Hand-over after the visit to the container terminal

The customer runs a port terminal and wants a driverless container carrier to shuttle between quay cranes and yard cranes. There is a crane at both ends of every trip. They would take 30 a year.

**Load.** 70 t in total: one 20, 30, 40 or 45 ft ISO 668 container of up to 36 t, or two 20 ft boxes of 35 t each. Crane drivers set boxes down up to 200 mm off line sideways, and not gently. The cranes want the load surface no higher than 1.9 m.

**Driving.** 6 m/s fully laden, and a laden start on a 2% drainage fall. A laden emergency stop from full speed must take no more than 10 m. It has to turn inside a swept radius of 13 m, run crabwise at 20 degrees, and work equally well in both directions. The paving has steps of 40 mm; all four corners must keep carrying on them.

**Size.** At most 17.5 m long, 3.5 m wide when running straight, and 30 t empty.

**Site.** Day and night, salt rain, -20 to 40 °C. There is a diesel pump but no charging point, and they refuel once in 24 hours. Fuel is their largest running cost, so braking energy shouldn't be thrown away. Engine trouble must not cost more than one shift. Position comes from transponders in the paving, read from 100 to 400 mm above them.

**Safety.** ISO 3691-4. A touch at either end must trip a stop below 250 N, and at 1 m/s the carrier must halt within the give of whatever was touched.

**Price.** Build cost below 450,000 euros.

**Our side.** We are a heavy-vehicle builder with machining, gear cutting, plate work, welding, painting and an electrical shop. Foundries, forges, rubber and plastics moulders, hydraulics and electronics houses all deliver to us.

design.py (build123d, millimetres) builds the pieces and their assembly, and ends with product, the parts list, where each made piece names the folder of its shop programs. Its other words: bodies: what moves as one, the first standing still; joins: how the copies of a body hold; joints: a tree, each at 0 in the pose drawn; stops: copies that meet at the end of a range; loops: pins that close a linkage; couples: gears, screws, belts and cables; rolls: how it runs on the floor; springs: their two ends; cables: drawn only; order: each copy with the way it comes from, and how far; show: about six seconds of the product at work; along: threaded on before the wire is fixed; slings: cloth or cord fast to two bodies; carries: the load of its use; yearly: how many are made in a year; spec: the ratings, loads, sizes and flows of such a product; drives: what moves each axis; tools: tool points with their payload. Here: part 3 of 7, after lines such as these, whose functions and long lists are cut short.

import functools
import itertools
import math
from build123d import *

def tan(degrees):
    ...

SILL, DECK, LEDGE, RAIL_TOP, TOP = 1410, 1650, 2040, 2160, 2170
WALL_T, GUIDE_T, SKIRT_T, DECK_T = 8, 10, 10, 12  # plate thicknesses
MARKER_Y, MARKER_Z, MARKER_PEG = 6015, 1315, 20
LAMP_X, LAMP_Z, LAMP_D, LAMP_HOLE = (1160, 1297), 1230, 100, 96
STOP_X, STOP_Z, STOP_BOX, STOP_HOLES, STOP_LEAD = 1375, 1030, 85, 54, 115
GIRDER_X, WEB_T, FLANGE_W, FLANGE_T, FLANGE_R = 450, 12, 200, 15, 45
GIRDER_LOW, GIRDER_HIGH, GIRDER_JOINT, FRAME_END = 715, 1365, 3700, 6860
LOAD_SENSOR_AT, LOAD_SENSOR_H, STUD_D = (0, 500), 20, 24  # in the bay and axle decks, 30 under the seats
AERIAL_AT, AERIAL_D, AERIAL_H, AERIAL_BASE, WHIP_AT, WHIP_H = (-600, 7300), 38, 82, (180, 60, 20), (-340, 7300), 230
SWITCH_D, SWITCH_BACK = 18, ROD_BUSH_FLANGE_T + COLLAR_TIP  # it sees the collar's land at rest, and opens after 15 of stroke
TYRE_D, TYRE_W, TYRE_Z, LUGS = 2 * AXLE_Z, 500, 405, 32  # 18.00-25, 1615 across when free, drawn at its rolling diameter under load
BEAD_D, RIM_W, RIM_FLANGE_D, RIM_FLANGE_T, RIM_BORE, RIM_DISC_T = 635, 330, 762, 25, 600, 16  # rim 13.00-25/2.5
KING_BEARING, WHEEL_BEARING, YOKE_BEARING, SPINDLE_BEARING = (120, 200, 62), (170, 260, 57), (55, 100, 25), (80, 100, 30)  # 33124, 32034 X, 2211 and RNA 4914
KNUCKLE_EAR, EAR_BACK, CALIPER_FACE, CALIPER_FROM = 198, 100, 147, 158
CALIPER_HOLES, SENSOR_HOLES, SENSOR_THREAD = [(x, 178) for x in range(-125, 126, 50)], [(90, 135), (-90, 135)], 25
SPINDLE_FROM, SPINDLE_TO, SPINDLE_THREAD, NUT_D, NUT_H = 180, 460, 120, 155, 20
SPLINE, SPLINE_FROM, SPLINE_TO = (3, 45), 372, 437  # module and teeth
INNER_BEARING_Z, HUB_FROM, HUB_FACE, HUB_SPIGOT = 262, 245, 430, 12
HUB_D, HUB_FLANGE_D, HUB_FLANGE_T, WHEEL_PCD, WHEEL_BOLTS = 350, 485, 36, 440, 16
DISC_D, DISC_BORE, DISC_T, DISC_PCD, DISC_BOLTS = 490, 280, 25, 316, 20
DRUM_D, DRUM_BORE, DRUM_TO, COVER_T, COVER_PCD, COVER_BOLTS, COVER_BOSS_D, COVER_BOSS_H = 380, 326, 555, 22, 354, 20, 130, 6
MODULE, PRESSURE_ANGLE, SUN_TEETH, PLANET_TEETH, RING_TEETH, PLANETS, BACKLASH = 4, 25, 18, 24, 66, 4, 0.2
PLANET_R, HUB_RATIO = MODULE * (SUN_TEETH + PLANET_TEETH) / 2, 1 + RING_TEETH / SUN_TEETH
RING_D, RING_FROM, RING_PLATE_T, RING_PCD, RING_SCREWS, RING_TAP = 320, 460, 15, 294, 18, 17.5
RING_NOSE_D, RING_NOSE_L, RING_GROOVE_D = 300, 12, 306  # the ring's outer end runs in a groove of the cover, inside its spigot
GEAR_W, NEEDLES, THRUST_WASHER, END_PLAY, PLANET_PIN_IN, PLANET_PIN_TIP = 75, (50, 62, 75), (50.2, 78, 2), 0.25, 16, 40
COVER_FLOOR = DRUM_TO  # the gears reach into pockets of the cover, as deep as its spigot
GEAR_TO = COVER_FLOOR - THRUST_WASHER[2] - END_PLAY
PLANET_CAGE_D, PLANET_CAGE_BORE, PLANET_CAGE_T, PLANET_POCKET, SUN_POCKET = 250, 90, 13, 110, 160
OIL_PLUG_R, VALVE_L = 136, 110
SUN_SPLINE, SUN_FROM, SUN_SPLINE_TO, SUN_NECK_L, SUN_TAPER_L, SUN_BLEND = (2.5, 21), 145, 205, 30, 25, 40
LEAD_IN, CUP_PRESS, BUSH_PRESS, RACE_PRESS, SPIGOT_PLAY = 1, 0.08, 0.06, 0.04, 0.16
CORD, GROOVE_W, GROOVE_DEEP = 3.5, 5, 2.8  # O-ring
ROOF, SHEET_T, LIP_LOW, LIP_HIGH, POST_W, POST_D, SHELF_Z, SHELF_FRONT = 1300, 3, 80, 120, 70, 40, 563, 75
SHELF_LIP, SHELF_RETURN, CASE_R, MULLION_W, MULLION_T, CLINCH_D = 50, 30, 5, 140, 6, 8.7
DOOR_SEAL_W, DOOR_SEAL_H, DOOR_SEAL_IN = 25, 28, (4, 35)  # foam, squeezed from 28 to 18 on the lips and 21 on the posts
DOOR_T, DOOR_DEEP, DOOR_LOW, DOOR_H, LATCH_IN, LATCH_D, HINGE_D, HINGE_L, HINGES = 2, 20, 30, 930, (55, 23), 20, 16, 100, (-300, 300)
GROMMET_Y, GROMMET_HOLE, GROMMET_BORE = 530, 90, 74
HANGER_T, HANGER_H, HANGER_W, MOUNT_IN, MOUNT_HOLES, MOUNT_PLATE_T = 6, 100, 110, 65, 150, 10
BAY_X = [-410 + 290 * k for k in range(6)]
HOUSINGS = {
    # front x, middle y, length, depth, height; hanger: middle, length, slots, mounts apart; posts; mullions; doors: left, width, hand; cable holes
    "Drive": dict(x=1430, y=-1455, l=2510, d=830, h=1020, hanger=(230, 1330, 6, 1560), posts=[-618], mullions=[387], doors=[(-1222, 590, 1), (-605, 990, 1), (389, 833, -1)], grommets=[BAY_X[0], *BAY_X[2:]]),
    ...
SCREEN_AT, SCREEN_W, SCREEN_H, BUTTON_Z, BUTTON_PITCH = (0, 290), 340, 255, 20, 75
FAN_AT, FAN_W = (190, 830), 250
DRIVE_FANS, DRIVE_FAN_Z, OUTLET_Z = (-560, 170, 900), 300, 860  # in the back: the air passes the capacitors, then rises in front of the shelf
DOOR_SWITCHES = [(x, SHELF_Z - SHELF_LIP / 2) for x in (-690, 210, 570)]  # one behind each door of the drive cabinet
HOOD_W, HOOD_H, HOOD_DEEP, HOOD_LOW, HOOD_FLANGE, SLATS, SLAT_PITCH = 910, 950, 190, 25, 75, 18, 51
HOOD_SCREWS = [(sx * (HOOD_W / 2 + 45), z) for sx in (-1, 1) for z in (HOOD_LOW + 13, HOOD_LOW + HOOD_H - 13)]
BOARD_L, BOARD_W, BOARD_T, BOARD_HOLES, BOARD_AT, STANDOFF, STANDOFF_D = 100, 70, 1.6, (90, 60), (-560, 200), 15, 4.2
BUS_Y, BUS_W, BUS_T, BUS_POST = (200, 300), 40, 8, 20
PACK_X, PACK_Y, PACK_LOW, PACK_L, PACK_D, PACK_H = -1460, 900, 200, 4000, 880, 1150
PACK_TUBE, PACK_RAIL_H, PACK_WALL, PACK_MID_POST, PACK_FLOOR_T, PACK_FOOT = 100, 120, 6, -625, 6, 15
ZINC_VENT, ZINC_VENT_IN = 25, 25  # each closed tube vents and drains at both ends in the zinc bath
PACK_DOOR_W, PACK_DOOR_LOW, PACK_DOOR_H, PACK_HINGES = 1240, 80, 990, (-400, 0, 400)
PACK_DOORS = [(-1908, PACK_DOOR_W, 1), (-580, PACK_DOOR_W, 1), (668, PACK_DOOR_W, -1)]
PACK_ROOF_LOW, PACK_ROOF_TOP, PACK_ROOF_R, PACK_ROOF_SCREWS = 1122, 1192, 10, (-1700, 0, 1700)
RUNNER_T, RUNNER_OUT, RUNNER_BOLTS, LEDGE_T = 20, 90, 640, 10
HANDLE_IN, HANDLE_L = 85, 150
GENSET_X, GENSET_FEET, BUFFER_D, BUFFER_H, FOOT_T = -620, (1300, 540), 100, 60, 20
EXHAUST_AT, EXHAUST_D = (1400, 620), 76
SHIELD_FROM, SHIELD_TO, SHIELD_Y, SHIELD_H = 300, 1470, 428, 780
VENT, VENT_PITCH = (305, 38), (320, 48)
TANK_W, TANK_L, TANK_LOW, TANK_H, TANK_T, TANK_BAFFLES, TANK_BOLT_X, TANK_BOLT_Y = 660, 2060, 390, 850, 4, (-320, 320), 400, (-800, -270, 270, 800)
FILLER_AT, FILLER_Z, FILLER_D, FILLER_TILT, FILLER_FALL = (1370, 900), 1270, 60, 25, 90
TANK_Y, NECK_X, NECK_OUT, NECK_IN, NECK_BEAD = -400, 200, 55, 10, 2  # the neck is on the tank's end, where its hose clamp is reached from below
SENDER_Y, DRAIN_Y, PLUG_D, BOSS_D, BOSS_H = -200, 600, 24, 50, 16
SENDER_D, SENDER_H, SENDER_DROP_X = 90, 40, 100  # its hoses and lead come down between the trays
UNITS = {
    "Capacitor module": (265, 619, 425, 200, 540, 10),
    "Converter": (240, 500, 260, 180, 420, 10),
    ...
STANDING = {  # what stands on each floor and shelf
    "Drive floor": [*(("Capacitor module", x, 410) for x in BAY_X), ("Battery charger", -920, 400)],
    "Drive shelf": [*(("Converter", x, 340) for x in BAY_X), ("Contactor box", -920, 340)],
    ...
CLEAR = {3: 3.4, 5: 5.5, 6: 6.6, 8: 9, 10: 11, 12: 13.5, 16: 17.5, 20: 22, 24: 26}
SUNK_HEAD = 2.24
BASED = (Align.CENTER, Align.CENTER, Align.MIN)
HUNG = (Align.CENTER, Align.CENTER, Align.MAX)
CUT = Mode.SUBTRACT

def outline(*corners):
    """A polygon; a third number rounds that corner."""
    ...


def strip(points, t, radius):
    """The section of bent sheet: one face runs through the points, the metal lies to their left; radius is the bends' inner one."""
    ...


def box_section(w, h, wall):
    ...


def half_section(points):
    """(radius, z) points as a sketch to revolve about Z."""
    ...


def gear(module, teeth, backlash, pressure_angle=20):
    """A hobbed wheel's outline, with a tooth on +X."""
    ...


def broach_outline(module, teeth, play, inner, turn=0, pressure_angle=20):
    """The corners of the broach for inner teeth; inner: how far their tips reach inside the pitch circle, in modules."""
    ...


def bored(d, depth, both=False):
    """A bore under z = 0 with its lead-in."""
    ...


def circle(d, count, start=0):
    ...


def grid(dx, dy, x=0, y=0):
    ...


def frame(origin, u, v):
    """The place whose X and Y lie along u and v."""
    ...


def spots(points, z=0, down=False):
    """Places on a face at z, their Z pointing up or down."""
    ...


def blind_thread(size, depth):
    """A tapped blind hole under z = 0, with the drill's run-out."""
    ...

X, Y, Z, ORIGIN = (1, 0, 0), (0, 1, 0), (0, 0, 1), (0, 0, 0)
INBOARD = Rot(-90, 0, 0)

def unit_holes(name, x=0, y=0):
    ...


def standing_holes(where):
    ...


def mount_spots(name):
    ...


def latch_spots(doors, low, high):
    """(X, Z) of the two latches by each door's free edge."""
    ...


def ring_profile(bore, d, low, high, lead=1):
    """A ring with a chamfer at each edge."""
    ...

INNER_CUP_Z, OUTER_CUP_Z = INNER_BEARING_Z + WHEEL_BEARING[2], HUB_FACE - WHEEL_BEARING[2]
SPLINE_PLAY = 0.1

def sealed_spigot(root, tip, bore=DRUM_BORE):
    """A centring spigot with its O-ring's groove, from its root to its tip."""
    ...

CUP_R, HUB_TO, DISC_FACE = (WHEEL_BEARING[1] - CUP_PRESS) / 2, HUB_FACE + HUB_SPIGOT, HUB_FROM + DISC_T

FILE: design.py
HUB = [(CUP_R + 1, HUB_TO), *sealed_spigot(HUB_FACE, HUB_TO)[::-1], (HUB_FLANGE_D / 2 - 1, HUB_FACE), (HUB_FLANGE_D / 2, HUB_FACE - 1), (HUB_FLANGE_D / 2, HUB_FACE - HUB_FLANGE_T + 1), (HUB_FLANGE_D / 2 - 1, HUB_FACE - HUB_FLANGE_T),
       (HUB_D / 2 + 6, HUB_FACE - HUB_FLANGE_T), (HUB_D / 2, HUB_FACE - HUB_FLANGE_T - 6), (HUB_D / 2, DISC_FACE + 1), (HUB_D / 2 - 1, DISC_FACE), (DISC_BORE / 2 - 0.03, DISC_FACE), (DISC_BORE / 2 - 0.03, HUB_FROM + 1), (DISC_BORE / 2 - 1.03, HUB_FROM),
       (CUP_R + 1, HUB_FROM), (CUP_R, HUB_FROM + 1), (CUP_R, INNER_CUP_Z), (CUP_R - 9, INNER_CUP_Z), (CUP_R - 9, OUTER_CUP_Z), (CUP_R, OUTER_CUP_Z), (CUP_R, HUB_TO - 1)]
WHEEL_HOLES, COVER_HOLES, DISC_HOLES, RING_HOLES = circle(WHEEL_PCD, WHEEL_BOLTS), circle(COVER_PCD, COVER_BOLTS, 9), circle(DISC_PCD, DISC_BOLTS), circle(RING_PCD, RING_SCREWS)


def make_hub():
    with BuildPart() as hub:
        revolve(half_section(HUB), Axis.Z)
        with Locations(*spots(WHEEL_HOLES, HUB_FACE)):
            Cylinder(10, HUB_FLANGE_T, align=HUNG, mode=CUT)
        with Locations(*spots(COVER_HOLES, HUB_FACE)):
            add(blind_thread(12, 26), mode=CUT)
        with Locations(*spots(DISC_HOLES, DISC_FACE, down=True)):
            add(blind_thread(16, 30), mode=CUT)
    return hub.part


BRAKE_DISC = ring_profile(DISC_BORE, DISC_D, HUB_FROM, DISC_FACE)


def make_brake_disc():
    with BuildPart() as disc:
        revolve(half_section(BRAKE_DISC), Axis.Z)
        with Locations(*spots(DISC_HOLES, HUB_FROM)):
            Cylinder(CLEAR[16] / 2, DISC_T, align=BASED, mode=CUT)
    return disc.part


CALIPER_PORT = (0, 240, CALIPER_FACE - 15)


def make_brake_caliper():
    with BuildPart() as caliper:
        with BuildSketch(Plane.XY.offset(CALIPER_FACE)):
            with Locations((0, CALIPER_FROM + 2)):
                RectangleRounded(360, 136, 20, align=(Align.CENTER, Align.MIN))
            Circle(RIM_BORE / 2 - 10, mode=Mode.INTERSECT)
        extrude(amount=DISC_FACE + 80 - CALIPER_FACE)
        with Locations((0, 0, HUB_FROM - 15)):
            Cylinder(HUB_D / 2 + 10, HUB_FACE - HUB_FROM, align=BASED, mode=CUT)
        with Locations((0, 0, HUB_FROM - 0.5)):
            Cylinder(DISC_D / 2 + 4, DISC_T + 1, align=BASED, mode=CUT)
        with Locations(CALIPER_PORT):
            Cylinder(12, 20, align=BASED)
        with Locations(*spots(CALIPER_HOLES, CALIPER_FACE)):
            Cylinder(10, 40, align=BASED, mode=CUT)
    return caliper.part


GEAR_DRUM = ring_profile(DRUM_BORE, DRUM_D, HUB_FACE, DRUM_TO)


def make_gear_drum():
    with BuildPart() as drum:
        revolve(half_section(GEAR_DRUM), Axis.Z)
        with Locations(*spots(COVER_HOLES, HUB_FACE)):
            Cylinder(CLEAR[12] / 2, DRUM_TO - HUB_FACE, align=BASED, mode=CUT)
    return drum.part


PLANET_SEAT, PLANET_BORE = NEEDLES[0] - CUP_PRESS, NEEDLES[1] + 0.04  # the needles run straight on the pin and in the planet's ground bore
COVER_FACE, COVER_BACK, PLANET_SPOTS = DRUM_TO + COVER_T, DRUM_TO - HUB_SPIGOT, circle(2 * PLANET_R, PLANETS)
PLANET_CARRIER = [(0, COVER_FACE + COVER_BOSS_H), (COVER_BOSS_D / 2, COVER_FACE + COVER_BOSS_H), (COVER_BOSS_D / 2 + COVER_BOSS_H, COVER_FACE), (DRUM_D / 2 - 2, COVER_FACE), (DRUM_D / 2, COVER_FACE - 2), (DRUM_D / 2, DRUM_TO),
                  *sealed_spigot(DRUM_TO, COVER_BACK), (0, COVER_BACK)]
POST_SCREWS = [at for d, turn in ((184, 0), (222, -7), (222, 7)) for at in circle(d, PLANETS, 180 / PLANETS + turn)]
OIL_PLUGS = [(OIL_PLUG_R, 0), (0, OIL_PLUG_R)]  # with one at the bottom to drain, the other gives the level


def make_planet_carrier():
    """The hub's cover, which carries the planets' pins."""
    with BuildPart() as carrier:
        revolve(half_section(PLANET_CARRIER), Axis.Z)
        with Locations(*spots(COVER_HOLES, DRUM_TO)):
            Cylinder(CLEAR[12] / 2, COVER_T, align=BASED, mode=CUT)
        with BuildSketch(Plane.XY.offset(COVER_BACK)):  # the gears' pockets leave a pad under each post of the cage
            Circle(RING_GROOVE_D / 2)
            Circle(PLANET_CAGE_D / 2, mode=CUT)
            Circle(SUN_POCKET / 2)
            with Locations(*PLANET_SPOTS):
                Circle(PLANET_POCKET / 2)
        extrude(amount=COVER_FLOOR - COVER_BACK, mode=CUT)
        with Locations(*spots(PLANET_SPOTS, COVER_FLOOR, down=True)):
            add(bored(PLANET_SEAT, PLANET_PIN_IN), mode=CUT)
        with Locations(*spots(POST_SCREWS, COVER_BACK, down=True)):
            add(blind_thread(12, 22), mode=CUT)
        with Locations(*spots(OIL_PLUGS, COVER_BACK)):
            Cylinder(PLUG_D / 2, COVER_FACE - COVER_BACK, align=BASED, mode=CUT)
    return carrier.part


GEAR_FROM = GEAR_TO - GEAR_W
CHEEK_FACE = GEAR_FROM - END_PLAY - THRUST_WASHER[2]
CHEEK_BACK, POST_SCREW_SEAT = CHEEK_FACE - PLANET_CAGE_T, COVER_BACK - 62
PLANET_CAGE = ring_profile(PLANET_CAGE_BORE, PLANET_CAGE_D, CHEEK_BACK, COVER_BACK)
PLANET_PIN = [(0, COVER_FLOOR + PLANET_PIN_IN), (NEEDLES[0] / 2 - 1, COVER_FLOOR + PLANET_PIN_IN), (NEEDLES[0] / 2, COVER_FLOOR + PLANET_PIN_IN - 2), (NEEDLES[0] / 2, CHEEK_FACE + 0.2),
              (PLANET_PIN_TIP / 2 - 0.015, CHEEK_FACE + 0.2, 0.8), (PLANET_PIN_TIP / 2 - 0.015, CHEEK_BACK + 1), (PLANET_PIN_TIP / 2 - 1, CHEEK_BACK), (0, CHEEK_BACK)]


def make_planet_cage():
    """The carrier's inner cheek: it holds the pins' other ends, on four posts between the planets."""
    with BuildPart() as cage:
        revolve(half_section(PLANET_CAGE), Axis.Z)
        with Locations((0, 0, CHEEK_FACE)):
            Cylinder(SUN_POCKET / 2, COVER_BACK - CHEEK_FACE, align=BASED, mode=CUT)
            with Locations(*PLANET_SPOTS):
                Cylinder(PLANET_POCKET / 2, COVER_BACK - CHEEK_FACE, align=BASED, mode=CUT)
                add(bored(PLANET_PIN_TIP, PLANET_CAGE_T), mode=CUT)
        with Locations(*spots(POST_SCREWS, CHEEK_BACK, down=True)):
            CounterBoreHole(CLEAR[12] / 2, 10, POST_SCREW_SEAT - CHEEK_BACK)
    return cage.part


def make_planet_pin():
    with BuildPart() as pin:
        revolve(half_section(PLANET_PIN), Axis.Z)
    return pin.part


def make_planet():
    with BuildPart() as planet:
        extrude(gear(MODULE, PLANET_TEETH, BACKLASH, PRESSURE_ANGLE), GEAR_W)
        with Locations((0, 0, GEAR_W)):
            add(bored(PLANET_BORE, GEAR_W, both=True), mode=CUT)
    return planet.part


SUN_TIP, SUN_SHAFT_R, SUN_NECK = MODULE * (SUN_TEETH / 2 + 1), SUN_SPLINE[0] * (SUN_SPLINE[1] / 2 + 1), 22.75
SUN_TO = COVER_FLOOR - 0.5  # the cover keeps it in
SUN_SHAFT = [(0, SUN_TO), (SUN_TIP, SUN_TO), (SUN_TIP, GEAR_FROM), (SUN_SHAFT_R, GEAR_FROM), (SUN_SHAFT_R, SUN_SPLINE_TO + SUN_NECK_L + SUN_TAPER_L), (SUN_NECK, SUN_SPLINE_TO + SUN_NECK_L, SUN_BLEND), (SUN_NECK, SUN_SPLINE_TO), (SUN_SHAFT_R, SUN_SPLINE_TO), (SUN_SHAFT_R, SUN_FROM), (0, SUN_FROM)]


def make_sun_shaft():
    with BuildPart() as shaft:
        revolve(half_section([(0, GEAR_FROM), *SUN_SHAFT[3:7], (0, SUN_SPLINE_TO)]), Axis.Z)
        extrude(Plane.XY.offset(GEAR_FROM) * gear(MODULE, SUN_TEETH, BACKLASH, PRESSURE_ANGLE), SUN_TO - GEAR_FROM)
        extrude(Plane.XY.offset(SUN_FROM) * gear(*SUN_SPLINE, SPLINE_PLAY), SUN_SPLINE_TO - SUN_FROM)
    return shaft.part


RING_BORE, CARRIER_BORE = MODULE * (RING_TEETH - 1.7), SPLINE[0] * (SPLINE[1] - 1.4)
RING_BROACH, SPLINE_BROACH = broach_outline(MODULE, RING_TEETH, BACKLASH, 0.85, 180 / RING_TEETH, PRESSURE_ANGLE), broach_outline(*SPLINE, SPLINE_PLAY / 2, 0.7)
RING_TO = GEAR_TO - 2.75
RING_STEP = RING_TO - RING_NOSE_L
RING_BLANK = [*ring_profile(RING_BORE, RING_NOSE_D, RING_STEP, RING_TO)[:3], (RING_NOSE_D / 2, RING_STEP, 2), *ring_profile(RING_BORE, RING_D, RING_FROM, RING_STEP)[1:-1], (RING_BORE / 2, RING_TO - 1)]
RING_PLATE, SLEEVE_FROM, SLEEVE_R = RING_FROM - RING_PLATE_T, OUTER_CUP_Z - 5, WHEEL_BEARING[0] / 2 - 0.02
NUT_SEAT, NUT_ROOM = SPINDLE_TO - NUT_H, NUT_D / 2 + 12
RING_CARRIER = [(CARRIER_BORE / 2, NUT_SEAT), (NUT_ROOM, NUT_SEAT, 2), (NUT_ROOM, RING_FROM), (RING_D / 2, RING_FROM), (RING_D / 2, RING_PLATE), (CUP_R - 6, RING_PLATE), (CUP_R - 6, HUB_FACE + 4), (SLEEVE_R + 15, HUB_FACE),
                (SLEEVE_R, HUB_FACE, 1.5), (SLEEVE_R, SLEEVE_FROM + 2), (SLEEVE_R - 1, SLEEVE_FROM), (CARRIER_BORE / 2, SLEEVE_FROM)]


def make_ring_gear():
    with BuildPart() as ring:
        revolve(half_section(RING_BLANK), Axis.Z)
        extrude(Plane.XY.offset(RING_FROM) * outline(*RING_BROACH), GEAR_TO - RING_FROM, mode=CUT)
        with Locations(*spots(RING_HOLES, RING_FROM, down=True)):
            add(blind_thread(10, RING_TAP), mode=CUT)
    return ring.part


def make_ring_carrier():
    """Splined on the spindle; it holds the ring gear still and carries the outer bearing."""
    with BuildPart() as carrier:
        revolve(half_section(RING_CARRIER), Axis.Z)
        extrude(Plane.XY.offset(SLEEVE_FROM) * outline(*SPLINE_BROACH), RING_FROM - SLEEVE_FROM, mode=CUT)
        with Locations(*spots(RING_HOLES, RING_PLATE, down=True)):
            CounterSinkHole(CLEAR[10] / 2, 10 * SUNK_HEAD / 2, RING_PLATE_T, 90)
    return carrier.part


def make_spindle_nut():
    """KM 24, M120 x 2, with a locking screw."""
    with BuildPart() as nut:
        with BuildSketch():
            Circle(NUT_D / 2)
            Circle(SPINDLE_THREAD / 2, mode=CUT)
            with PolarLocations(NUT_D / 2, 4):
                Rectangle(10, 12, mode=CUT)
        extrude(amount=NUT_H)
    return nut.part


def raceway(size, z):
    return (size[0] + 3 * size[1]) / 8 - 0.07 * size[2] + z * tan(14)


def make_bearing_cup(size):
    """A taper roller bearing's outer ring, its back on z = 0."""
    wide = 0.76 * size[2]
    with BuildPart() as cup:
        revolve(half_section([(raceway(size, 0) + 0.03, 0), (size[1] / 2, 0, 2), (size[1] / 2, wide), (raceway(size, wide) + 0.03, wide)]), Axis.Z)
    return cup.part


def make_bearing_cone(size):
    """The inner ring with its rollers and cage as one band; its back lies at the bearing's width."""
    bore, wide = size[0] / 2, size[2]
    with BuildPart() as cone:
        revolve(half_section([(bore, 1), (bore + 6, 1), (bore + 6, 4), (raceway(size, 4), 4), (raceway(size, 0.8 * wide), 0.8 * wide), (bore + 16, 0.84 * wide), (bore + 16, wide), (bore, wide, 2)]), Axis.Z)
    return cone.part


def make_yoke_race():
    """A self-aligning ball bearing's outer ring."""
    with BuildPart() as race:
        Cylinder(YOKE_BEARING[1] / 2, YOKE_BEARING[2])
        Sphere(YOKE_BEARING[1] / 2 - 5, mode=CUT)
    return race.part


def make_yoke_bearing():
    """Its inner ring with the balls and seals as one band; it lets the half shaft find the differential."""
    with BuildPart() as bearing:
        Sphere(YOKE_BEARING[1] / 2 - 5.03)
        Cylinder(YOKE_BEARING[1] / 2, YOKE_BEARING[2], mode=Mode.INTERSECT)
        Cylinder(YOKE_BEARING[0] / 2, YOKE_BEARING[2], mode=CUT)
    return bearing.part


def make_bush(bore, d, length):
    with BuildPart() as bush:
        Cylinder(d / 2, length, align=BASED)
        Cylinder(bore / 2, length, align=BASED, mode=CUT)
    return bush.part


def make_o_ring(bore):
    with BuildPart() as ring:
        Torus((bore - SPIGOT_PLAY) / 2 - GROOVE_DEEP + CORD / 2, CORD / 2)
    return ring.part


def make_rim():
    """About the tyre's middle plane, with the fixed flange inboard."""
    seat, bore, half, lip, disc = BEAD_D / 2, RIM_BORE / 2, RIM_W / 2, RIM_W / 2 + RIM_FLANGE_T, HUB_FACE - TYRE_Z
    with BuildPart() as rim:
        revolve(half_section([(bore, -lip), (RIM_FLANGE_D / 2, -lip, 10), (RIM_FLANGE_D / 2, -half, 10), (seat, -half), (seat, lip + 5, 5), (bore - 8, lip + 5, 10), (bore - 8, half - 15), (bore, half - 30),
                              (bore, disc + 55), (bore - 40, disc + RIM_DISC_T), (DRUM_D / 2 + 0.25, disc + RIM_DISC_T), (DRUM_D / 2 + 0.25, disc), (bore - 35, disc), (bore, disc + 30)]), Axis.Z)
        with Locations(*spots(WHEEL_HOLES, disc)):
            Cylinder(CLEAR[20] / 2, RIM_DISC_T, align=BASED, mode=CUT)
        with Locations((bore - 28, 0, lip - VALVE_L)):  # the tyre's valve
            Cylinder(10, 30, rotation=(0, 90, 0), align=BASED)
            Sphere(12)
            Cylinder(7, VALVE_L, align=BASED)
    return rim.part


def make_rim_ring():
    """The loose flange with its lock ring."""
    seat, half = BEAD_D / 2, RIM_W / 2
    with BuildPart() as ring:
        revolve(half_section([(seat, half), (RIM_FLANGE_D / 2, half, 8), (RIM_FLANGE_D / 2, half + RIM_FLANGE_T + 10, 12), (seat + 30, half + 14), (seat + 18, half + 14), (seat + 18, half + RIM_FLANGE_T, 4), (seat, half + RIM_FLANGE_T)]), Axis.Z)
    return ring.part


def make_tyre():
    r, half, seat, bead, flange = TYRE_D / 2, TYRE_W / 2, BEAD_D / 2, RIM_W / 2, RIM_FLANGE_D / 2 + 2
    shoulder, root = (r - 24, half - 28), (r - 100, half - 8)
    with BuildPart() as tyre:
        with BuildSketch(Plane.XZ):
            with BuildLine():
                Polyline((seat, bead - 60), (seat, bead), (flange, bead))
                ThreePointArc((flange, bead), (r - 210, half), root)
                Line(root, shoulder)
                ThreePointArc(shoulder, (r, 0), (shoulder[0], -shoulder[1]))
                Line((shoulder[0], -shoulder[1]), (root[0], -root[1]))
                ThreePointArc((root[0], -root[1]), (r - 210, -half), (flange, -bead))
                Polyline((flange, -bead), (seat, -bead), (seat, 60 - bead), (flange, 50 - bead))
                ThreePointArc((flange, 50 - bead), (r - 200, 42 - half), (r - 95, -130))
                ThreePointArc((r - 95, -130), (r - 80, 0), (r - 95, 130))
                ThreePointArc((r - 95, 130), (r - 200, half - 42), (flange, bead - 50))
                Line((flange, bead - 50), (seat, bead - 60))
            make_face()
        revolve(axis=Axis.Z)
        with BuildPart(mode=Mode.PRIVATE) as groove:
            extrude(Plane.XZ * outline((r + 10, 35), (r + 10, half + 10), (r - 105, half + 10), (r - 95, half - 22), (r - 50, half - 55), (r - 32, 55)), 19, dir=(0, 1, 0), both=True)
        with Locations(*[Rot(0, 0, 360 * (k + turn / 2) / LUGS) * Rot(180 * turn + 10, 0, 0) for k in range(LUGS) for turn in (0, 1)]):
            add(groove.part, mode=CUT)
    return tyre.part


# ---------------------------------------------------------------- cabinets and cooler

MULLION_Z, LATCH_PITCH = DOOR_LOW + DOOR_H / 2, DOOR_H - 2 * LATCH_IN[1]
MULLION_SCREWS = grid(0, LATCH_PITCH, -20)
MULLION_TAPS = MULLION_SCREWS + grid(2 * LATCH_IN[0] + 4, LATCH_PITCH)  # its own screws, and the latches of two doors


def on_mullions(name, holes):
    return [(at + x, MULLION_Z + z) for at in HOUSINGS[name]["mullions"] for x, z in holes]


def clinch_spots(name):
    """The clinch nuts in a housing's lips, as (X, Z)."""
    latches = HOOD_SCREWS if name == "Cooler" else latch_spots(HOUSINGS[name]["doors"], DOOR_LOW, DOOR_H)
    return [at for at in latches if at not in on_mullions(name, MULLION_TAPS)]


def lip_holes(name, upper):
    """(X, Z) and diameter of the holes in the upper or the lower lip."""
    return [(at, d) for holes, d in ((clinch_spots(name), CLINCH_D), (on_mullions(name, MULLION_TAPS), CLEAR[6])) for at in holes if (at[1] > LIP_LOW) == upper]


def on_front(points, y=0):
    """Places on a housing's front, Z outward."""
    return [frame((x, y, z), X, Z) for x, z in points]


def make_shell(name):
    """Floor and back in one."""
    h = HOUSINGS[name]
    with BuildPart() as shell:
        extrude(Plane.YZ * strip([(0, LIP_LOW), (0, 0), (h["d"], 0), (h["d"], h["h"] - SHEET_T)], SHEET_T, CASE_R), h["l"] / 2 - SHEET_T, both=True)
        with Locations(*standing_holes(f"{name} floor")):
            Cylinder(CLEAR[10] / 2, 4 * SHEET_T, mode=CUT)
        for at, d in lip_holes(name, False):
            with Locations(*on_front([at])):
                Cylinder(d / 2, 4 * SHEET_T, mode=CUT)
        if name == "Cooler":  # the air leaves through the back
            with Locations(Pos(0, h["d"], 330) * INBOARD), GridLocations(220, 70, 4, 7):
                Box(190, 40, 4 * SHEET_T, mode=CUT)
        if name == "Drive":
            with BuildSketch(Plane.XZ.offset(-h["d"])), Locations(*itertools.product(DRIVE_FANS, (DRIVE_FAN_Z, OUTLET_Z))):
                RectangleRounded(FAN_W - 30, FAN_W - 30, 4)
            extrude(amount=SHEET_T, mode=CUT)
    return shell.part


def make_roof(name):
    h = HOUSINGS[name]
    with BuildPart() as roof:
        extrude(Plane.YZ * strip([(h["d"], h["h"]), (0, h["h"]), (0, h["h"] - LIP_HIGH)], SHEET_T, CASE_R), h["l"] / 2 - SHEET_T, both=True)
        with Locations(*spots(mount_spots(name), h["h"])):
            Cylinder(CLEAR[16] / 2, 4 * SHEET_T, mode=CUT)
        with Locations(*grommet_places(name)):
            Cylinder(GROMMET_HOLE / 2, 4 * SHEET_T, mode=CUT)
        for at, d in lip_holes(name, True):
            with Locations(*on_front([at])):
                Cylinder(d / 2, 4 * SHEET_T, mode=CUT)
    return roof.part


def grommet_places(name):
    h = HOUSINGS[name]
    return [Pos(x, abs(h["x"]) - HOUSINGS["Drive"]["x"] + GROMMET_Y, h["h"]) for x in h["grommets"]]


BOARD_SPOTS = grid(*BOARD_HOLES, *BOARD_AT)


def make_shelf(name):
    h = HOUSINGS[name]
    with BuildPart() as shelf:
        extrude(Plane.YZ * strip([(h["d"] - SHEET_T, SHELF_Z), (SHELF_FRONT, SHELF_Z), (SHELF_FRONT, SHELF_Z - SHELF_LIP), (SHELF_FRONT + SHELF_RETURN, SHELF_Z - SHELF_LIP)], SHEET_T, CASE_R), h["l"] / 2 - SHEET_T, both=True)
        with Locations(*spots(standing_holes(f"{name} shelf"), SHELF_Z)):
            Cylinder(CLEAR[10] / 2, 4 * SHEET_T, mode=CUT)
        if name == "Control":
            with Locations(*spots(BOARD_SPOTS, SHELF_Z)):
                Cylinder(STANDOFF_D / 2, 4 * SHEET_T, mode=CUT)
    return shelf.part


def make_hanger(name):
    """An angle on the roof: the mounts stand on its foot, and its slotted web stiffens the roof between them."""
    _, length, slots, apart = HOUSINGS[name]["hanger"]
    half = HANGER_W / 2
    with BuildPart() as hanger:
        extrude(Plane.YZ * strip([(-half - 15, HANGER_H), (-half - 15, 0), (0, 0)], HANGER_T, 9), length / 2, both=True)
        with BuildSketch():
            RectangleRounded(apart + 120, HANGER_W - 10, 10)
            with Locations(*grid(apart, 0)):
                Circle(CLEAR[16] / 2, mode=CUT)
        extrude(amount=HANGER_T)
        with BuildSketch(Plane.XZ.offset(half)), Locations((0, 62)), GridLocations(length / (slots + 0.6), 0, slots, 1):
            SlotOverall(0.55 * length / slots, 36)
        extrude(amount=2 * HANGER_T + 15, mode=CUT)
    return hanger.part


def make_housing_end(name, holes=(), window=None):
    """Sketched as depth and height."""
    h = HOUSINGS[name]
    with BuildPart() as end:
        with BuildSketch():
            Rectangle(h["d"], h["h"], align=(Align.MIN, Align.MIN))
            for at, d in holes:
                with Locations(at):
                    Circle(d / 2, mode=CUT)
            if window:
                with Locations(window):
                    RectangleRounded(FAN_W - 30, FAN_W - 30, 4, mode=CUT)
        extrude(amount=SHEET_T / 2, both=True)
    return end.part


def make_drive_shell():
    return make_shell("Drive")


def make_hydraulic_shell():
    return make_shell("Hydraulic")


def make_control_shell():
    return make_shell("Control")


def make_cooler_shell():
    return make_shell("Cooler")


def make_drive_roof():
    return make_roof("Drive")


def make_hydraulic_roof():
    return make_roof("Hydraulic")


def make_control_roof():
    return make_roof("Control")


def make_cooler_roof():
    return make_roof("Cooler")


def make_drive_shelf():
    with BuildPart() as shelf:
        add(make_shelf("Drive"))
        with Locations(*on_front(DOOR_SWITCHES, SHELF_FRONT)):
            Cylinder(SWITCH_D / 2, 4 * SHEET_T, mode=CUT)
    return shelf.part


def make_hydraulic_shelf():
    return make_shelf("Hydraulic")


def make_control_shelf():
    return make_shelf("Control")


def make_drive_hanger():
    return make_hanger("Drive")


def make_hydraulic_hanger():
    return make_hanger("Hydraulic")


def make_control_hanger():
    return make_hanger("Control")


def make_cooler_hanger():
    return make_hanger("Cooler")


def make_cabinet_end():
    return make_housing_end("Drive")


def make_fan_end():
    return make_housing_end("Control", window=FAN_AT)


def make_cooler_end():
    return make_housing_end("Cooler")


COOLER_LEADS, WALL_GROMMET_HOLE = [(60, 560), (640, 545), (400, 545)], 60


def make_resistor_end():
    return make_housing_end("Cooler", [*((at, CLEAR[10]) for at in standing_holes("Cooler end")), *((at, WALL_GROMMET_HOLE) for at in COOLER_LEADS)])


POST_FOOT = SHEET_T + CASE_R
POST_L = HOUSINGS["Drive"]["h"] - 2 * POST_FOOT


def make_cabinet_post():
    with BuildPart() as post:
        extrude(box_section(POST_W, POST_D, SHEET_T), POST_L)
    return post.part


def make_door_mullion():
    """Backs the seals and takes the latches where two doors meet; it unscrews to let the units out."""
    with BuildPart() as mullion:
        with BuildSketch():
            Rectangle(MULLION_W, DOOR_H - 10)
            with Locations(*MULLION_TAPS):
                Circle(3, mode=CUT)
        extrude(amount=-MULLION_T)
    return mullion.part


def make_door_seal(width):
    """At its free height; it runs inside the latches."""
    w, h = width - 2 * DOOR_SEAL_IN[0], DOOR_H - 2 * DOOR_SEAL_IN[1]
    with BuildPart() as seal:
        with BuildSketch(Plane.XY.offset(DOOR_DEEP - DOOR_T)):
            Rectangle(w, h)
            Rectangle(w - 2 * DOOR_SEAL_W, h - 2 * DOOR_SEAL_W, mode=CUT)
        extrude(amount=-DOOR_SEAL_H)
    return seal.part


def make_door(width, height=DOOR_H, holes=(), window=None):
    """A pan, hinged at -X, with its rim on z = 0."""
    bend = 2 * DOOR_T
    with BuildPart() as door:
        for plane, across, along in ((Plane.XZ, width, height), (Plane.YZ, height, width)):
            extrude(plane * strip([(across / 2, 0), (across / 2, DOOR_DEEP), (-across / 2, DOOR_DEEP), (-across / 2, 0)], DOOR_T, DOOR_T), along / 2 - bend - DOOR_T, both=True)
        with BuildSketch(Plane.XY.offset(DOOR_DEEP)):
            for at, d in (*((at, LATCH_D) for at in grid(0, height - 2 * LATCH_IN[1], width / 2 - LATCH_IN[0])), *holes):
                with Locations(at):
                    Circle(d / 2)
            if window:
                with Locations(window):
                    RectangleRounded(SCREEN_W - 30, SCREEN_H - 30, 4)
        extrude(amount=-DOOR_T, mode=CUT)
    return door.part


def make_switch_door():
    return make_door(HOUSINGS["Drive"]["doors"][0][1])


def make_wide_door():
    return make_door(HOUSINGS["Drive"]["doors"][1][1])


def make_drive_door():
    return make_door(HOUSINGS["Drive"]["doors"][2][1])


def make_hydraulic_door():
    return make_door(HOUSINGS["Hydraulic"]["doors"][0][1])


BUTTONS = [(SCREEN_AT[0] + k * BUTTON_PITCH, BUTTON_Z) for k in (-1, 0, 1)]
HANDLE_HOLES = grid(0, HANDLE_L - 30, PACK_DOOR_W / 2 - HANDLE_IN)


def make_screen_door():
    return make_door(HOUSINGS["Control"]["doors"][0][1], holes=[(at, 22.3) for at in BUTTONS], window=SCREEN_AT)

def make_control_door():
    return make_door(HOUSINGS["Control"]["doors"][1][1])


def make_pack_door():
    return make_door(PACK_DOOR_W, PACK_DOOR_H, [(at, CLEAR[6]) for at in HANDLE_HOLES])


def make_hood_cheek():
    """Sketched in plan; the cooler's front is Y = 0."""
    half = HOOD_W / 2
    with BuildPart() as cheek:
        extrude(strip([(half - 35, -HOOD_DEEP), (half, -HOOD_DEEP), (half, -SHEET_T), (half + HOOD_FLANGE, -SHEET_T)], SHEET_T, SHEET_T), HOOD_H / 2, both=True)
        with Locations(*[Pos(x, 0, z - HOOD_LOW - HOOD_H / 2) * INBOARD for x, z in HOOD_SCREWS if x > 0]):
            Cylinder(CLEAR[6] / 2, 4 * SHEET_T, mode=CUT)
    return cheek.part


def make_hood_lid():
    with BuildPart() as lid:
        Box(HOOD_W, HOOD_DEEP, SHEET_T, align=(Align.CENTER, Align.MAX, Align.MIN))
    return lid.part


def make_slat():
    """Its nose points out and down."""
    with BuildPart() as slat:
        extrude(Plane.YZ * strip([(45, 22), (0, 0), (0, -22)], DOOR_T, 6), HOOD_W / 2 - SHEET_T, both=True)
    return slat.part


BUS_X, BUS_END = (BAY_X[0] + BAY_X[-1]) / 2, 20


def make_bus_bar():
    with BuildPart() as bar:
        with BuildSketch():
            RectangleRounded(BAY_X[-1] - BAY_X[0] + 2 * BUS_END, BUS_W, 5)
            with Locations(*[(x - BUS_X, 0) for x in BAY_X]):
                Circle(CLEAR[10] / 2, mode=CUT)
        extrude(amount=BUS_T)
    return bar.part


def make_stop_board():
    with BuildPart() as board:
        with BuildSketch():
            Rectangle(BOARD_L, BOARD_W)
            with Locations(*grid(*BOARD_HOLES)):
                Circle(1.6, mode=CUT)
        extrude(amount=BOARD_T)
    return board.part


# ---------------------------------------------------------------- power pack

PACK_RAIL_L, PACK_CROSS_L, PACK_MULLION_L = PACK_L - 2 * PACK_TUBE, PACK_D - 2 * PACK_TUBE, PACK_H - 2 * PACK_RAIL_H
PACK_LATCHES = latch_spots(PACK_DOORS, PACK_DOOR_LOW, PACK_DOOR_H)
PACK_ROOF_SPOTS = [(x, PACK_ROOF_LOW + 12) for x in PACK_ROOF_SCREWS]
PACK_BACK_SPOTS = [(x, z) for x in PACK_ROOF_SCREWS for z in (PACK_RAIL_H - 25, PACK_H - PACK_RAIL_H + 25)]
BUFFER_SPOTS = grid(*GENSET_FEET, GENSET_X, PACK_D / 2)
PACK_GROMMETS = [Pos(x, 560, PACK_ROOF_TOP) for x in (1750, 1640)]


def zinc_vents(start, end):
    return start + ZINC_VENT_IN, end - ZINC_VENT_IN


def make_tube(length, vented=True):
    with BuildPart() as tube:
        extrude(box_section(PACK_TUBE, PACK_TUBE, PACK_WALL), length)
        if vented:
            with Locations(*[Pos(0, 0, z) * Rot(0, 90, 0) for z in zinc_vents(0, length)]):
                Cylinder(ZINC_VENT / 2, PACK_TUBE, mode=CUT)
    return tube.part


def make_pack_post():
    """Open at its foot; it vents through the runner."""
    return make_tube(PACK_H + PACK_FOOT, vented=False)


def make_pack_mullion():
    return make_tube(PACK_MULLION_L)


def make_pack_cross_tube():
    return make_tube(PACK_CROSS_L)


RAIL_VENTS = [(x, 0, PACK_RAIL_H / 2) for x in zinc_vents(-PACK_RAIL_L / 2, PACK_RAIL_L / 2)]


def pack_rail_taps(low, back):
    """(X, Z) of the M6 holes in a rail's outer wall, from the rail's middle."""
    holes = [*(PACK_BACK_SPOTS if back else PACK_LATCHES), *PACK_ROOF_SPOTS]
    return [(-x if back else x, z - low - PACK_RAIL_H / 2) for x, z in holes if low < z < low + PACK_RAIL_H]


def make_pack_rail(low, back):
    """Along X, its outer wall toward -Y."""
    with BuildPart() as rail:
        extrude(Plane.YZ * box_section(PACK_TUBE, PACK_RAIL_H, PACK_WALL), PACK_RAIL_L / 2, both=True)
        with Locations(*on_front(pack_rail_taps(low, back), -PACK_TUBE / 2)):
            Cylinder(3, PACK_WALL, align=HUNG, mode=CUT)
        with Locations(*RAIL_VENTS):
            Cylinder(ZINC_VENT / 2, PACK_RAIL_H, align=HUNG, mode=CUT)
    return rail.part


def make_front_sill():
    return make_pack_rail(0, False)


def make_back_sill():
    return make_pack_rail(0, True)


def make_front_head():
    return make_pack_rail(PACK_H - PACK_RAIL_H, False)


def make_back_head():
    return make_pack_rail(PACK_H - PACK_RAIL_H, True)


def make_pack_floor():
    with BuildPart() as floor:
        with BuildSketch():
            with Locations((0, PACK_D / 2)):
                Rectangle(PACK_RAIL_L, PACK_CROSS_L)
            for holes, size in ((standing_holes("Pack floor"), 10), (BUFFER_SPOTS, 16)):
                with Locations(*holes):
                    Circle(CLEAR[size] / 2, mode=CUT)
            with Locations(EXHAUST_AT):
                Circle(EXHAUST_D / 2 + 15, mode=CUT)
        extrude(amount=-PACK_FLOOR_T)
    return floor.part


def vent_slots(columns, rows):
    with BuildSketch() as vents:
        with GridLocations(*VENT_PITCH, columns, rows):
            RectangleRounded(*VENT, 6)
    return vents.sketch


PACK_END_H = PACK_H - 2 * PACK_TUBE


def make_pack_end():
    with BuildPart() as end:
        with BuildSketch():
            Rectangle(PACK_CROSS_L, PACK_END_H)
            add(vent_slots(2, 19), mode=CUT)
        extrude(amount=SHEET_T / 2, both=True)
    return end.part


def make_pack_back():
    low, high = PACK_BACK_SPOTS[0][1] - 20, PACK_BACK_SPOTS[1][1] + 20
    with BuildPart() as back:
        with BuildSketch():
            add(outline((-PACK_RAIL_L / 2, low), (PACK_RAIL_L / 2, low), (PACK_RAIL_L / 2, high), (-PACK_RAIL_L / 2, high)))
            with Locations((200, 310)):
                add(vent_slots(8, 7), mode=CUT)
            with Locations(*PACK_BACK_SPOTS):
                Circle(CLEAR[6] / 2, mode=CUT)
        extrude(amount=-DOOR_T)
    return back.part


def make_heat_shield():
    """Parts the exhaust from the air filter, the fuel hoses and the fire bottle; the fan's air sweeps both its sides."""
    with BuildPart() as shield:
        extrude(strip([(SHIELD_FROM, SHIELD_Y + 60), (SHIELD_FROM, SHIELD_Y), (SHIELD_TO, SHIELD_Y), (SHIELD_TO, PACK_D - PACK_TUBE)], SHEET_T, 5), SHIELD_H, dir=Z)
    return shield.part


def make_pack_roof():
    with BuildPart() as roof:
        extrude(Plane.YZ * strip([(0, PACK_ROOF_LOW), (0, PACK_ROOF_TOP - SHEET_T), (PACK_D, PACK_ROOF_TOP - SHEET_T), (PACK_D, PACK_ROOF_LOW)], SHEET_T, PACK_ROOF_R), PACK_RAIL_L / 2 - 10, both=True)
        with Locations(*on_front(PACK_ROOF_SPOTS, PACK_D / 2)):
            Cylinder(CLEAR[6] / 2, PACK_D + 4 * SHEET_T, mode=CUT)
        with Locations(*PACK_GROMMETS):
            Cylinder(GROMMET_HOLE / 2, 4 * SHEET_T, mode=CUT)
    return roof.part


RUNNER_TAPS = grid(0, RUNNER_BOLTS, RUNNER_OUT / 2 - 10)


def make_pack_runner():
    """Lies on the pack's end, and on the frame's ledge; X = 0 is the pack's end face."""
    with BuildPart() as runner:
        with BuildSketch():
            add(outline((-PACK_TUBE, -PACK_D / 2), (RUNNER_OUT - 20, -PACK_D / 2, 20), (RUNNER_OUT - 20, PACK_D / 2, 20), (-PACK_TUBE, PACK_D / 2)))
            with Locations(*RUNNER_TAPS):
                Circle(8, mode=CUT)
            with Locations(*grid(0, PACK_D - PACK_TUBE, -PACK_TUBE / 2)):
                Circle(ZINC_VENT / 2, mode=CUT)
        extrude(amount=RUNNER_T)
    return runner.part


def make_pack_ledge():
    with BuildPart() as ledge:
        extrude(Plane.XZ * strip([(RUNNER_OUT + 5, SILL - PACK_LOW - PACK_H), (RUNNER_OUT + 5, 0), (5, 0)], LEDGE_T, 15), PACK_D / 2, both=True)
        with Locations(*RUNNER_TAPS):
            Cylinder(CLEAR[16] / 2, LEDGE_T, align=HUNG, mode=CUT)
    return ledge.part


CRANK_Z, FLYWHEEL_X = 300, 230


def make_engine():
    """Six cylinders in line, with an SAE 3 flywheel housing; its feet stand on z = 0."""
    front = -GENSET_FEET[0] / 2
    with BuildPart() as engine:
        extrude(Plane.YZ.offset(front - 60) * outline((-130, -30, 20), (130, -30, 20), (170, 180), (210, 220), (210, 420), (150, 500), (150, 740), (120, 740), (110, 830, 25), (-110, 830, 25), (-120, 740), (-150, 740), (-150, 500), (-210, 420), (-210, 220), (-170, 180)), FLYWHEEL_X - front - 50)
        for x, y, z, d, length in ((FLYWHEEL_X - 115, 0, CRANK_Z, 450, 115), (front - 120, 0, CRANK_Z, 220, 60), (front - 190, 0, 520, 110, 130), (front - 235, 0, 520, 560, 45),
                                   (front, 190, 660, 90, 720), (-260, 235, 590, 190, 240), (front + 20, -190, 660, 100, 700), (-200, -250, 330, 130, 320), (front - 40, -230, 480, 170, 200), (FLYWHEEL_X - 415, -200, 150, 130, 300)):
            with Locations(Pos(x, y, z) * Rot(0, 90, 0)):  # flywheel housing, damper, fan, manifolds, turbocharger, oil filter, injection pump, starter
                Cylinder(d / 2, length, align=BASED)
        add(genset_feet(front))
    return engine.part


def genset_feet(x):
    with BuildPart() as feet:
        with Locations((x, 0, 0)):
            Box(110, GENSET_FEET[1] + 100, FOOT_T, align=BASED)
            Box(90, 360, 200, align=BASED)
            with Locations(*grid(0, GENSET_FEET[1])):
                Cylinder(CLEAR[16] / 2, FOOT_T, align=BASED, mode=CUT)
    return feet.part


def make_generator():
    with BuildPart() as generator:
        with Locations(Pos(FLYWHEEL_X, 0, CRANK_Z) * Rot(0, 90, 0)):
            Cylinder(240, 40, align=BASED)
            Cylinder(225, 560, align=BASED)
        with Locations((FLYWHEEL_X + 330, 0, CRANK_Z + 200)):
            Box(260, 260, 150, align=BASED)
        add(genset_feet(GENSET_FEET[0] / 2))
    return generator.part


def make_engine_mount():
    with BuildPart() as mount:
        Cylinder(BUFFER_D / 2, BUFFER_H, align=BASED)
        with Locations(Pos(0, 0, BUFFER_H), Rot(180, 0, 0)):
            Cylinder(8, 24, align=HUNG, mode=CUT)
    return mount.part


# ---------------------------------------------------------------- fuel tank

TANK_R = 6
TANK_EAR = GIRDER_LOW - FLANGE_T
NECK_Z = FILLER_Z - FILLER_FALL


def make_tank_body():
    """The floor and one side; the lid folds down as the other."""
    half = TANK_W / 2
    with BuildPart() as body:
        extrude(Plane.XZ * strip([(-half, 0), (half, 0), (half, TANK_H - TANK_T)], TANK_T, TANK_R), TANK_L / 2, both=True)
        with Locations((0, DRAIN_Y)):
            Cylinder(PLUG_D / 2 + 2, TANK_T, align=BASED, mode=CUT)
    return body.part


def tank_section():
    half, top = TANK_W / 2 - TANK_T, TANK_H - TANK_T
    return outline((-half, TANK_T), (half, TANK_T, TANK_R), (half, top), (-half, top, TANK_R))


def make_tank_end():
    with BuildPart() as end:
        extrude(tank_section(), TANK_T / 2, both=True)
    return end.part


def make_neck_end():
    with BuildPart() as end:
        add(make_tank_end())
        with Locations((NECK_X, NECK_Z - TANK_LOW)):
            Cylinder(FILLER_D / 2 + 0.1, TANK_T, mode=CUT)
    return end.part


def make_tank_baffle():
    with BuildPart() as baffle:
        with BuildSketch():
            add(tank_section())
            with Locations((0, 0), (0, TANK_H / 2), (0, TANK_H)):
                Circle(110, mode=CUT)
        extrude(amount=TANK_T / 2, both=True)
    return baffle.part


def make_tank_boss():
    return make_bush(PLUG_D, BOSS_D, BOSS_H)


def make_tank_lid():
    with BuildPart() as lid:
        extrude(Plane.XZ * strip([(TANK_W / 2, 0), (-TANK_W / 2, 0), (-TANK_W / 2, TANK_T - TANK_H)], TANK_T, TANK_R), TANK_L / 2, both=True)
        with Locations((0, SENDER_Y)):
            Cylinder(PLUG_D / 2 + 2, TANK_T, align=HUNG, mode=CUT)
    return lid.part


def make_tank_bracket():
    with BuildPart() as bracket:
        extrude(Plane.XZ * strip([(TANK_W / 2, -120), (TANK_W / 2, 0), (TANK_BOLT_X + 35, 0)][::-1], WALL_T, 12), TANK_L / 2 - 50, both=True)
        with Locations(*[(TANK_BOLT_X, y) for y in TANK_BOLT_Y]):
            Cylinder(CLEAR[12] / 2, WALL_T, align=HUNG, mode=CUT)
    return bracket.part


FILLER_NECK = [(FILLER_D / 2 + r, z) for r, z in ((-5, NECK_OUT), (-1, NECK_OUT), (NECK_BEAD, NECK_OUT - 6), (NECK_BEAD, NECK_OUT - 9), (0, NECK_OUT - 11), (0, 1 - NECK_IN), (-1, -NECK_IN), (-5, -NECK_IN))]


def make_filler_neck():
    """With a bead for a DN 60 fuel hose."""
    with BuildPart() as neck:
        revolve(half_section(FILLER_NECK), Axis.Z)
    return neck.part


def make_fuel_sender():
    """Pick-up, return, vent and level gauge in one head."""
    with BuildPart() as sender:
        Cylinder(SENDER_D / 2, SENDER_H, align=BASED)
        Cylinder(PLUG_D / 2, 15, align=HUNG)
        Cylinder(9, TANK_H + BOSS_H - 30, align=HUNG)
    return sender.part


# ---------------------------------------------------------------- bought units: each stands on z = 0

UNIT_THREAD = 22


def make_unit(name, rise=None, radius=12):
    """A unit's case or foot plate, with its tapped holes."""
    length, width, height, *_, thread = UNITS[name]
    with BuildPart() as unit:
        with BuildSketch():
            RectangleRounded(length, width, radius)
        extrude(amount=rise or height)
        with Locations(*unit_holes(name)):
            Cylinder(thread / 2, UNIT_THREAD, align=BASED, mode=CUT)
    return unit.part


POLE_X, POLE_D, POLE_L = 70, 30, 15
CAPACITOR_POLES = [(x, -UNITS["Capacitor module"][1] / 2 - POLE_L, 330) for x in (-POLE_X, POLE_X)]
POLES, POLE_Y, POLE_Z = [bay + x for bay in BAY_X for x in (-POLE_X, POLE_X)], STANDING["Drive floor"][0][2] + CAPACITOR_POLES[1][1], SHEET_T + CAPACITOR_POLES[1][2]
LINK_HALF = (POLES[2] - POLES[1]) / 2


def make_capacitor_module():
    length, width, height = UNITS["Capacitor module"][:3]
    with BuildPart() as module:
        add(make_unit("Capacitor module"))
        with Locations((0, 0, height)), GridLocations(30, 0, 8, 1):
            Box(16, width, 50, mode=CUT)
        with Locations(*[Pos(*p) * INBOARD for p in CAPACITOR_POLES]):
            Cylinder(POLE_D / 2, POLE_L, align=BASED)
    return module.part


def make_pole_boot():
    """Grips a capacitor's pole, whose face is z = 0, and its cable."""
    r = POLE_D / 2
    with BuildPart() as boot:
        revolve(half_section([(r, -POLE_L), (r + 4, -POLE_L), (r + 4, 4), (12, 12), (9, 12), (9, 6), (r, 0)]), Axis.Z)
    return boot.part


def make_service_plug():
    """Plugs on the two middle poles of the string; pulled, it splits the string in two."""
    with BuildPart() as plug:
        with BuildSketch(Plane.XY.offset(-POLE_L)):
            RectangleRounded(2 * (LINK_HALF + POLE_D), 70, 12)
        extrude(amount=60)
        Box(120, 16, 70, align=BASED)
        with Locations(*grid(2 * LINK_HALF, 0)):
            Cylinder(POLE_D / 2, POLE_L, align=HUNG, mode=CUT)
    return plug.part


def make_bus_cap():
    """Covers a bus screw's head and the bare spot round it."""
    with BuildPart() as cap:
        revolve(half_section([(0, 0), (BUS_W / 2 - 2, 0), (BUS_W / 2 - 6, 12, 4), (0, 12)]), Axis.Z)
        add(make_hex_bolt(10, 1), mode=CUT)
    return cap.part


CONVERTER_Y = STANDING["Drive shelf"][0][2]


def make_converter():
    height = UNITS["Converter"][2]
    with BuildPart() as converter:
        add(make_unit("Converter"))
        with Locations((0, GROMMET_Y - CONVERTER_Y, height)):
            Cylinder(28, BUS_POST, align=BASED)
        with Locations(*[(0, y - CONVERTER_Y, height) for y in BUS_Y]):
            Cylinder(18, BUS_POST, align=BASED)
            Cylinder(5, BUS_POST, align=BASED, mode=CUT)
    return converter.part


def make_contactor_box():
    with BuildPart() as box:
        add(make_unit("Contactor box"))
        with Locations(Pos(0, -UNITS["Contactor box"][1] / 2, 150) * Rot(90, 0, 0)):  # the isolator's handle
            Cylinder(45, 15, align=BASED)
            Box(130, 25, 45, align=BASED)
    return box.part


def make_pump_unit():
    """Oil tank with the motor, the pump and the filter on its lid."""
    height = UNITS["Pump unit"][2]
    with BuildPart() as unit:
        add(make_unit("Pump unit", height - 210))
        with Locations(Pos(-90, -250, height - 110) * INBOARD):
            Cylinder(110, 380, align=BASED)
            Cylinder(70, 520, align=BASED)
        with Locations((170, -120, height - 210), (170, 120, height - 210)):
            Cylinder(55, 170, align=BASED)
    return unit.part


def make_bottle(name):
    """A pressure vessel on a foot, with its valve on top."""
    d, _, height = UNITS[name][:3]
    with BuildPart() as bottle:
        add(make_unit(name, 30))
        revolve(half_section([(0, 30), (d / 2 - 5, 30), (d / 2 - 5, height - 35, d / 2 - 30), (18, height - 35), (18, height), (0, height)]), Axis.Z)
    return bottle.part


def make_valve_block():
    with BuildPart() as block:
        add(make_unit("Valve block", radius=4))
        with Locations(Pos(0, -UNITS["Valve block"][1] / 2, 90) * Rot(90, 0, 0)), GridLocations(80, 0, 5, 1):  # solenoids
            Cylinder(26, 80, align=BASED)
    return block.part


BATTERY_POLES = [(x, -210, UNITS["Battery"][2] + 18) for x in (-80, 80)]


def make_battery():
    with BuildPart() as battery:
        add(make_unit("Battery"))
        with Locations(*BATTERY_POLES):
            Cylinder(10, 18, align=HUNG)
    return battery.part


def make_controller():
    length, width, height = UNITS["Controller"][:3]
    with BuildPart() as controller:
        add(make_unit("Controller"))
        with Locations((0, 0, height)), GridLocations(20, 0, 10, 1):
            Box(10, width, 30, mode=CUT)
    return controller.part


def make_cooler_core():
    length, width, height = UNITS["Cooler core"][:3]
    with BuildPart() as core:
        add(make_unit("Cooler core", radius=6))
        with Locations((0, -width / 2, height / 2)), GridLocations(30, 0, 26, 1):
            Box(15, 30, height - 140, mode=CUT)
        with Locations(Pos(0, width / 2, height / 2) * INBOARD):  # the fan's shroud and motor
            Cylinder(330, 90, align=BASED)
            Cylinder(310, 90, align=BASED, mode=CUT)
            Cylinder(80, 150, align=BASED)
            with PolarLocations(185, 7), Locations((0, 0, 45)):
                Box(230, 110, 6, rotation=(30, 0, 0))
    return core.part


def make_coolant_pump():
    with BuildPart() as pump:
        add(make_unit("Coolant pump", 90))
        Cylinder(85, UNITS["Coolant pump"][2], align=BASED, mode=Mode.ADD)
        with Locations(*unit_holes("Coolant pump")):
            Cylinder(5, UNIT_THREAD, align=BASED, mode=CUT)
    return pump.part


def make_radiator():
    length, width, height = UNITS["Radiator"][:3]
    with BuildPart() as radiator:
        add(make_unit("Radiator", radius=6))
        with Locations((-length / 2, 0, height / 2), (length / 2, 0, height / 2)), GridLocations(0, 30, 1, 20):
            Box(30, 15, height - 160, mode=CUT)
        with BuildSketch(Plane.YZ.offset(length / 2)), Locations((0, BUFFER_H + 520)):  # the shroud, up to the engine's fan
            Circle(300)
            Circle(290, mode=CUT)
        extrude(amount=218)
    return radiator.part


def make_drum_unit(name):
    """A drum that lies along X on a foot."""
    length, d, height = UNITS[name][:3]
    with BuildPart() as unit:
        add(make_unit(name, 30))
        with Locations(*grid(length / 2, 0)):
            with Locations((0, 0, 30)):
                Box(40, d / 2, height - d / 2 - 30, align=BASED)
        with Locations((0, 0, height - d / 2)):
            Cylinder(d / 2, length, rotation=(0, 90, 0))
    return unit.part


def make_scanner():
    with BuildPart() as scanner:
        add(make_unit("Scanner", 70))
        with Locations((0, 0, 85)):
            Cylinder(62, 130, rotation=(90, 0, 0))
    return scanner.part


FILLER_MOUTH, FILLER_L = Pos(0, 0, FILLER_Z - SILL) * Rot(0, 90 - FILLER_TILT, 0), 80


def make_fuel_filler():
    """Hangs under the belly by two screws through its plate; the cap faces +X and up."""
    length, width, height = UNITS["Fuel filler"][:3]
    with BuildPart() as filler:
        Box(length, width, 10, align=HUNG)
        Box(30, 90, height, align=HUNG)
        with Locations(FILLER_MOUTH):
            Cylinder(FILLER_D / 2 + 10, FILLER_L)
        with Locations(*unit_holes("Fuel filler")):
            Cylinder(CLEAR[10] / 2, 10, align=HUNG, mode=CUT)
    return filler.part


MOUNT_H = SILL - ROOF - HANGER_T


def make_housing_mount():
    """A captive rubber mount: a flange for two screws above, an M16 thread below."""
    with BuildPart() as mount:
        extrude(Plane.XZ * outline((-45, 0), (45, 0), (52, MOUNT_H - MOUNT_PLATE_T), (-52, MOUNT_H - MOUNT_PLATE_T)), 45, both=True)
        with Locations((0, 0, MOUNT_H)):
            Box(MOUNT_HOLES + 36, 100, MOUNT_PLATE_T, align=HUNG)
            with Locations(*grid(MOUNT_HOLES, 0)):
                Cylinder(CLEAR[10] / 2, MOUNT_PLATE_T, align=HUNG, mode=CUT)
        Cylinder(8, 32, align=BASED, mode=CUT)
    return mount.part


def make_grommet(bore, hole, wall):
    """Sits in a wall under z = 0."""
    a, b = bore / 2, hole / 2
    with BuildPart() as grommet:
        revolve(half_section([(a, 3), (b + 5, 3), (b + 5, 0), (b, 0), (b, -wall), (b + 0.6, -wall), (b, -wall - 4), (a, -wall - 4)]), Axis.Z)
    return grommet.part


def make_lamp():
    with BuildPart() as lamp:
        revolve(half_section([(0, 9), (LAMP_D / 2 - 10, 7), (LAMP_D / 2 - 3, 3), (LAMP_HOLE / 2 - 4, 3), (LAMP_HOLE / 2 - 4, -30), (15, -45), (0, -45)]), Axis.Z)
    return lamp.part


def make_marker_lamp():
    with BuildPart() as lamp:
        with BuildSketch():
            RectangleRounded(44, 115, 10)
        extrude(amount=18, taper=10)
        revolve(half_section([(0, 0), (MARKER_PEG / 2, 0), (MARKER_PEG / 2, -SKIRT_T), (MARKER_PEG / 2 + 0.5, -SKIRT_T), (MARKER_PEG / 2 - 1, -SKIRT_T - 6), (0, -SKIRT_T - 6)]), Axis.Z)
    return lamp.part


STOP_DEEP = 55


def make_stop_box():
    with BuildPart() as box:
        with BuildSketch():
            RectangleRounded(STOP_BOX, STOP_BOX, 6)
        extrude(amount=STOP_DEEP)
        fillet(box.edges().group_by(Axis.Z)[-1], 3)
        with Locations(Pos(0, -STOP_BOX / 2, STOP_DEEP / 2 + 5) * Rot(90, 0, 0)):  # cable gland
            Cylinder(12, 28, align=BASED)
        with Locations(*grid(0, STOP_HOLES)):
            Cylinder(3, 14, align=BASED, mode=CUT)
    return box.part


def make_stop_button():
    with BuildPart() as button:
        revolve(half_section([(0, 0), (14, 0), (14, 20), (21, 20), (21, 39, 10), (0, 39)]), Axis.Z)
    return button.part


STUD_L = DECK_T + 15


def make_load_sensor():
    with BuildPart() as sensor:
        with BuildSketch():
            RectangleRounded(50, 50, 10)
        extrude(amount=LOAD_SENSOR_H)
        Cylinder(STUD_D / 2, STUD_L, align=HUNG)
    return sensor.part


def make_aerial_base():
    length, width, height = AERIAL_BASE
    with BuildPart() as base:
        with BuildSketch():
            SlotOverall(length, width)
        extrude(amount=height, taper=20)
        Cylinder(STUD_D / 2, STUD_L, align=HUNG)
    return base.part


def make_aerial():
    with BuildPart() as aerial:
        revolve(half_section([(0, AERIAL_BASE[2]), (AERIAL_D / 2, AERIAL_BASE[2]), (AERIAL_D / 2, AERIAL_H, 6), (0, AERIAL_H)]), Axis.Z)
    return aerial.part


def make_whip_aerial():
    with BuildPart() as whip:
        revolve(half_section([(0, -STUD_L), (STUD_D / 2, -STUD_L), (STUD_D / 2, 0), (18, 0), (18, 8), (3, 20), (2, WHIP_H), (0, WHIP_H)]), Axis.Z)
    return whip.part
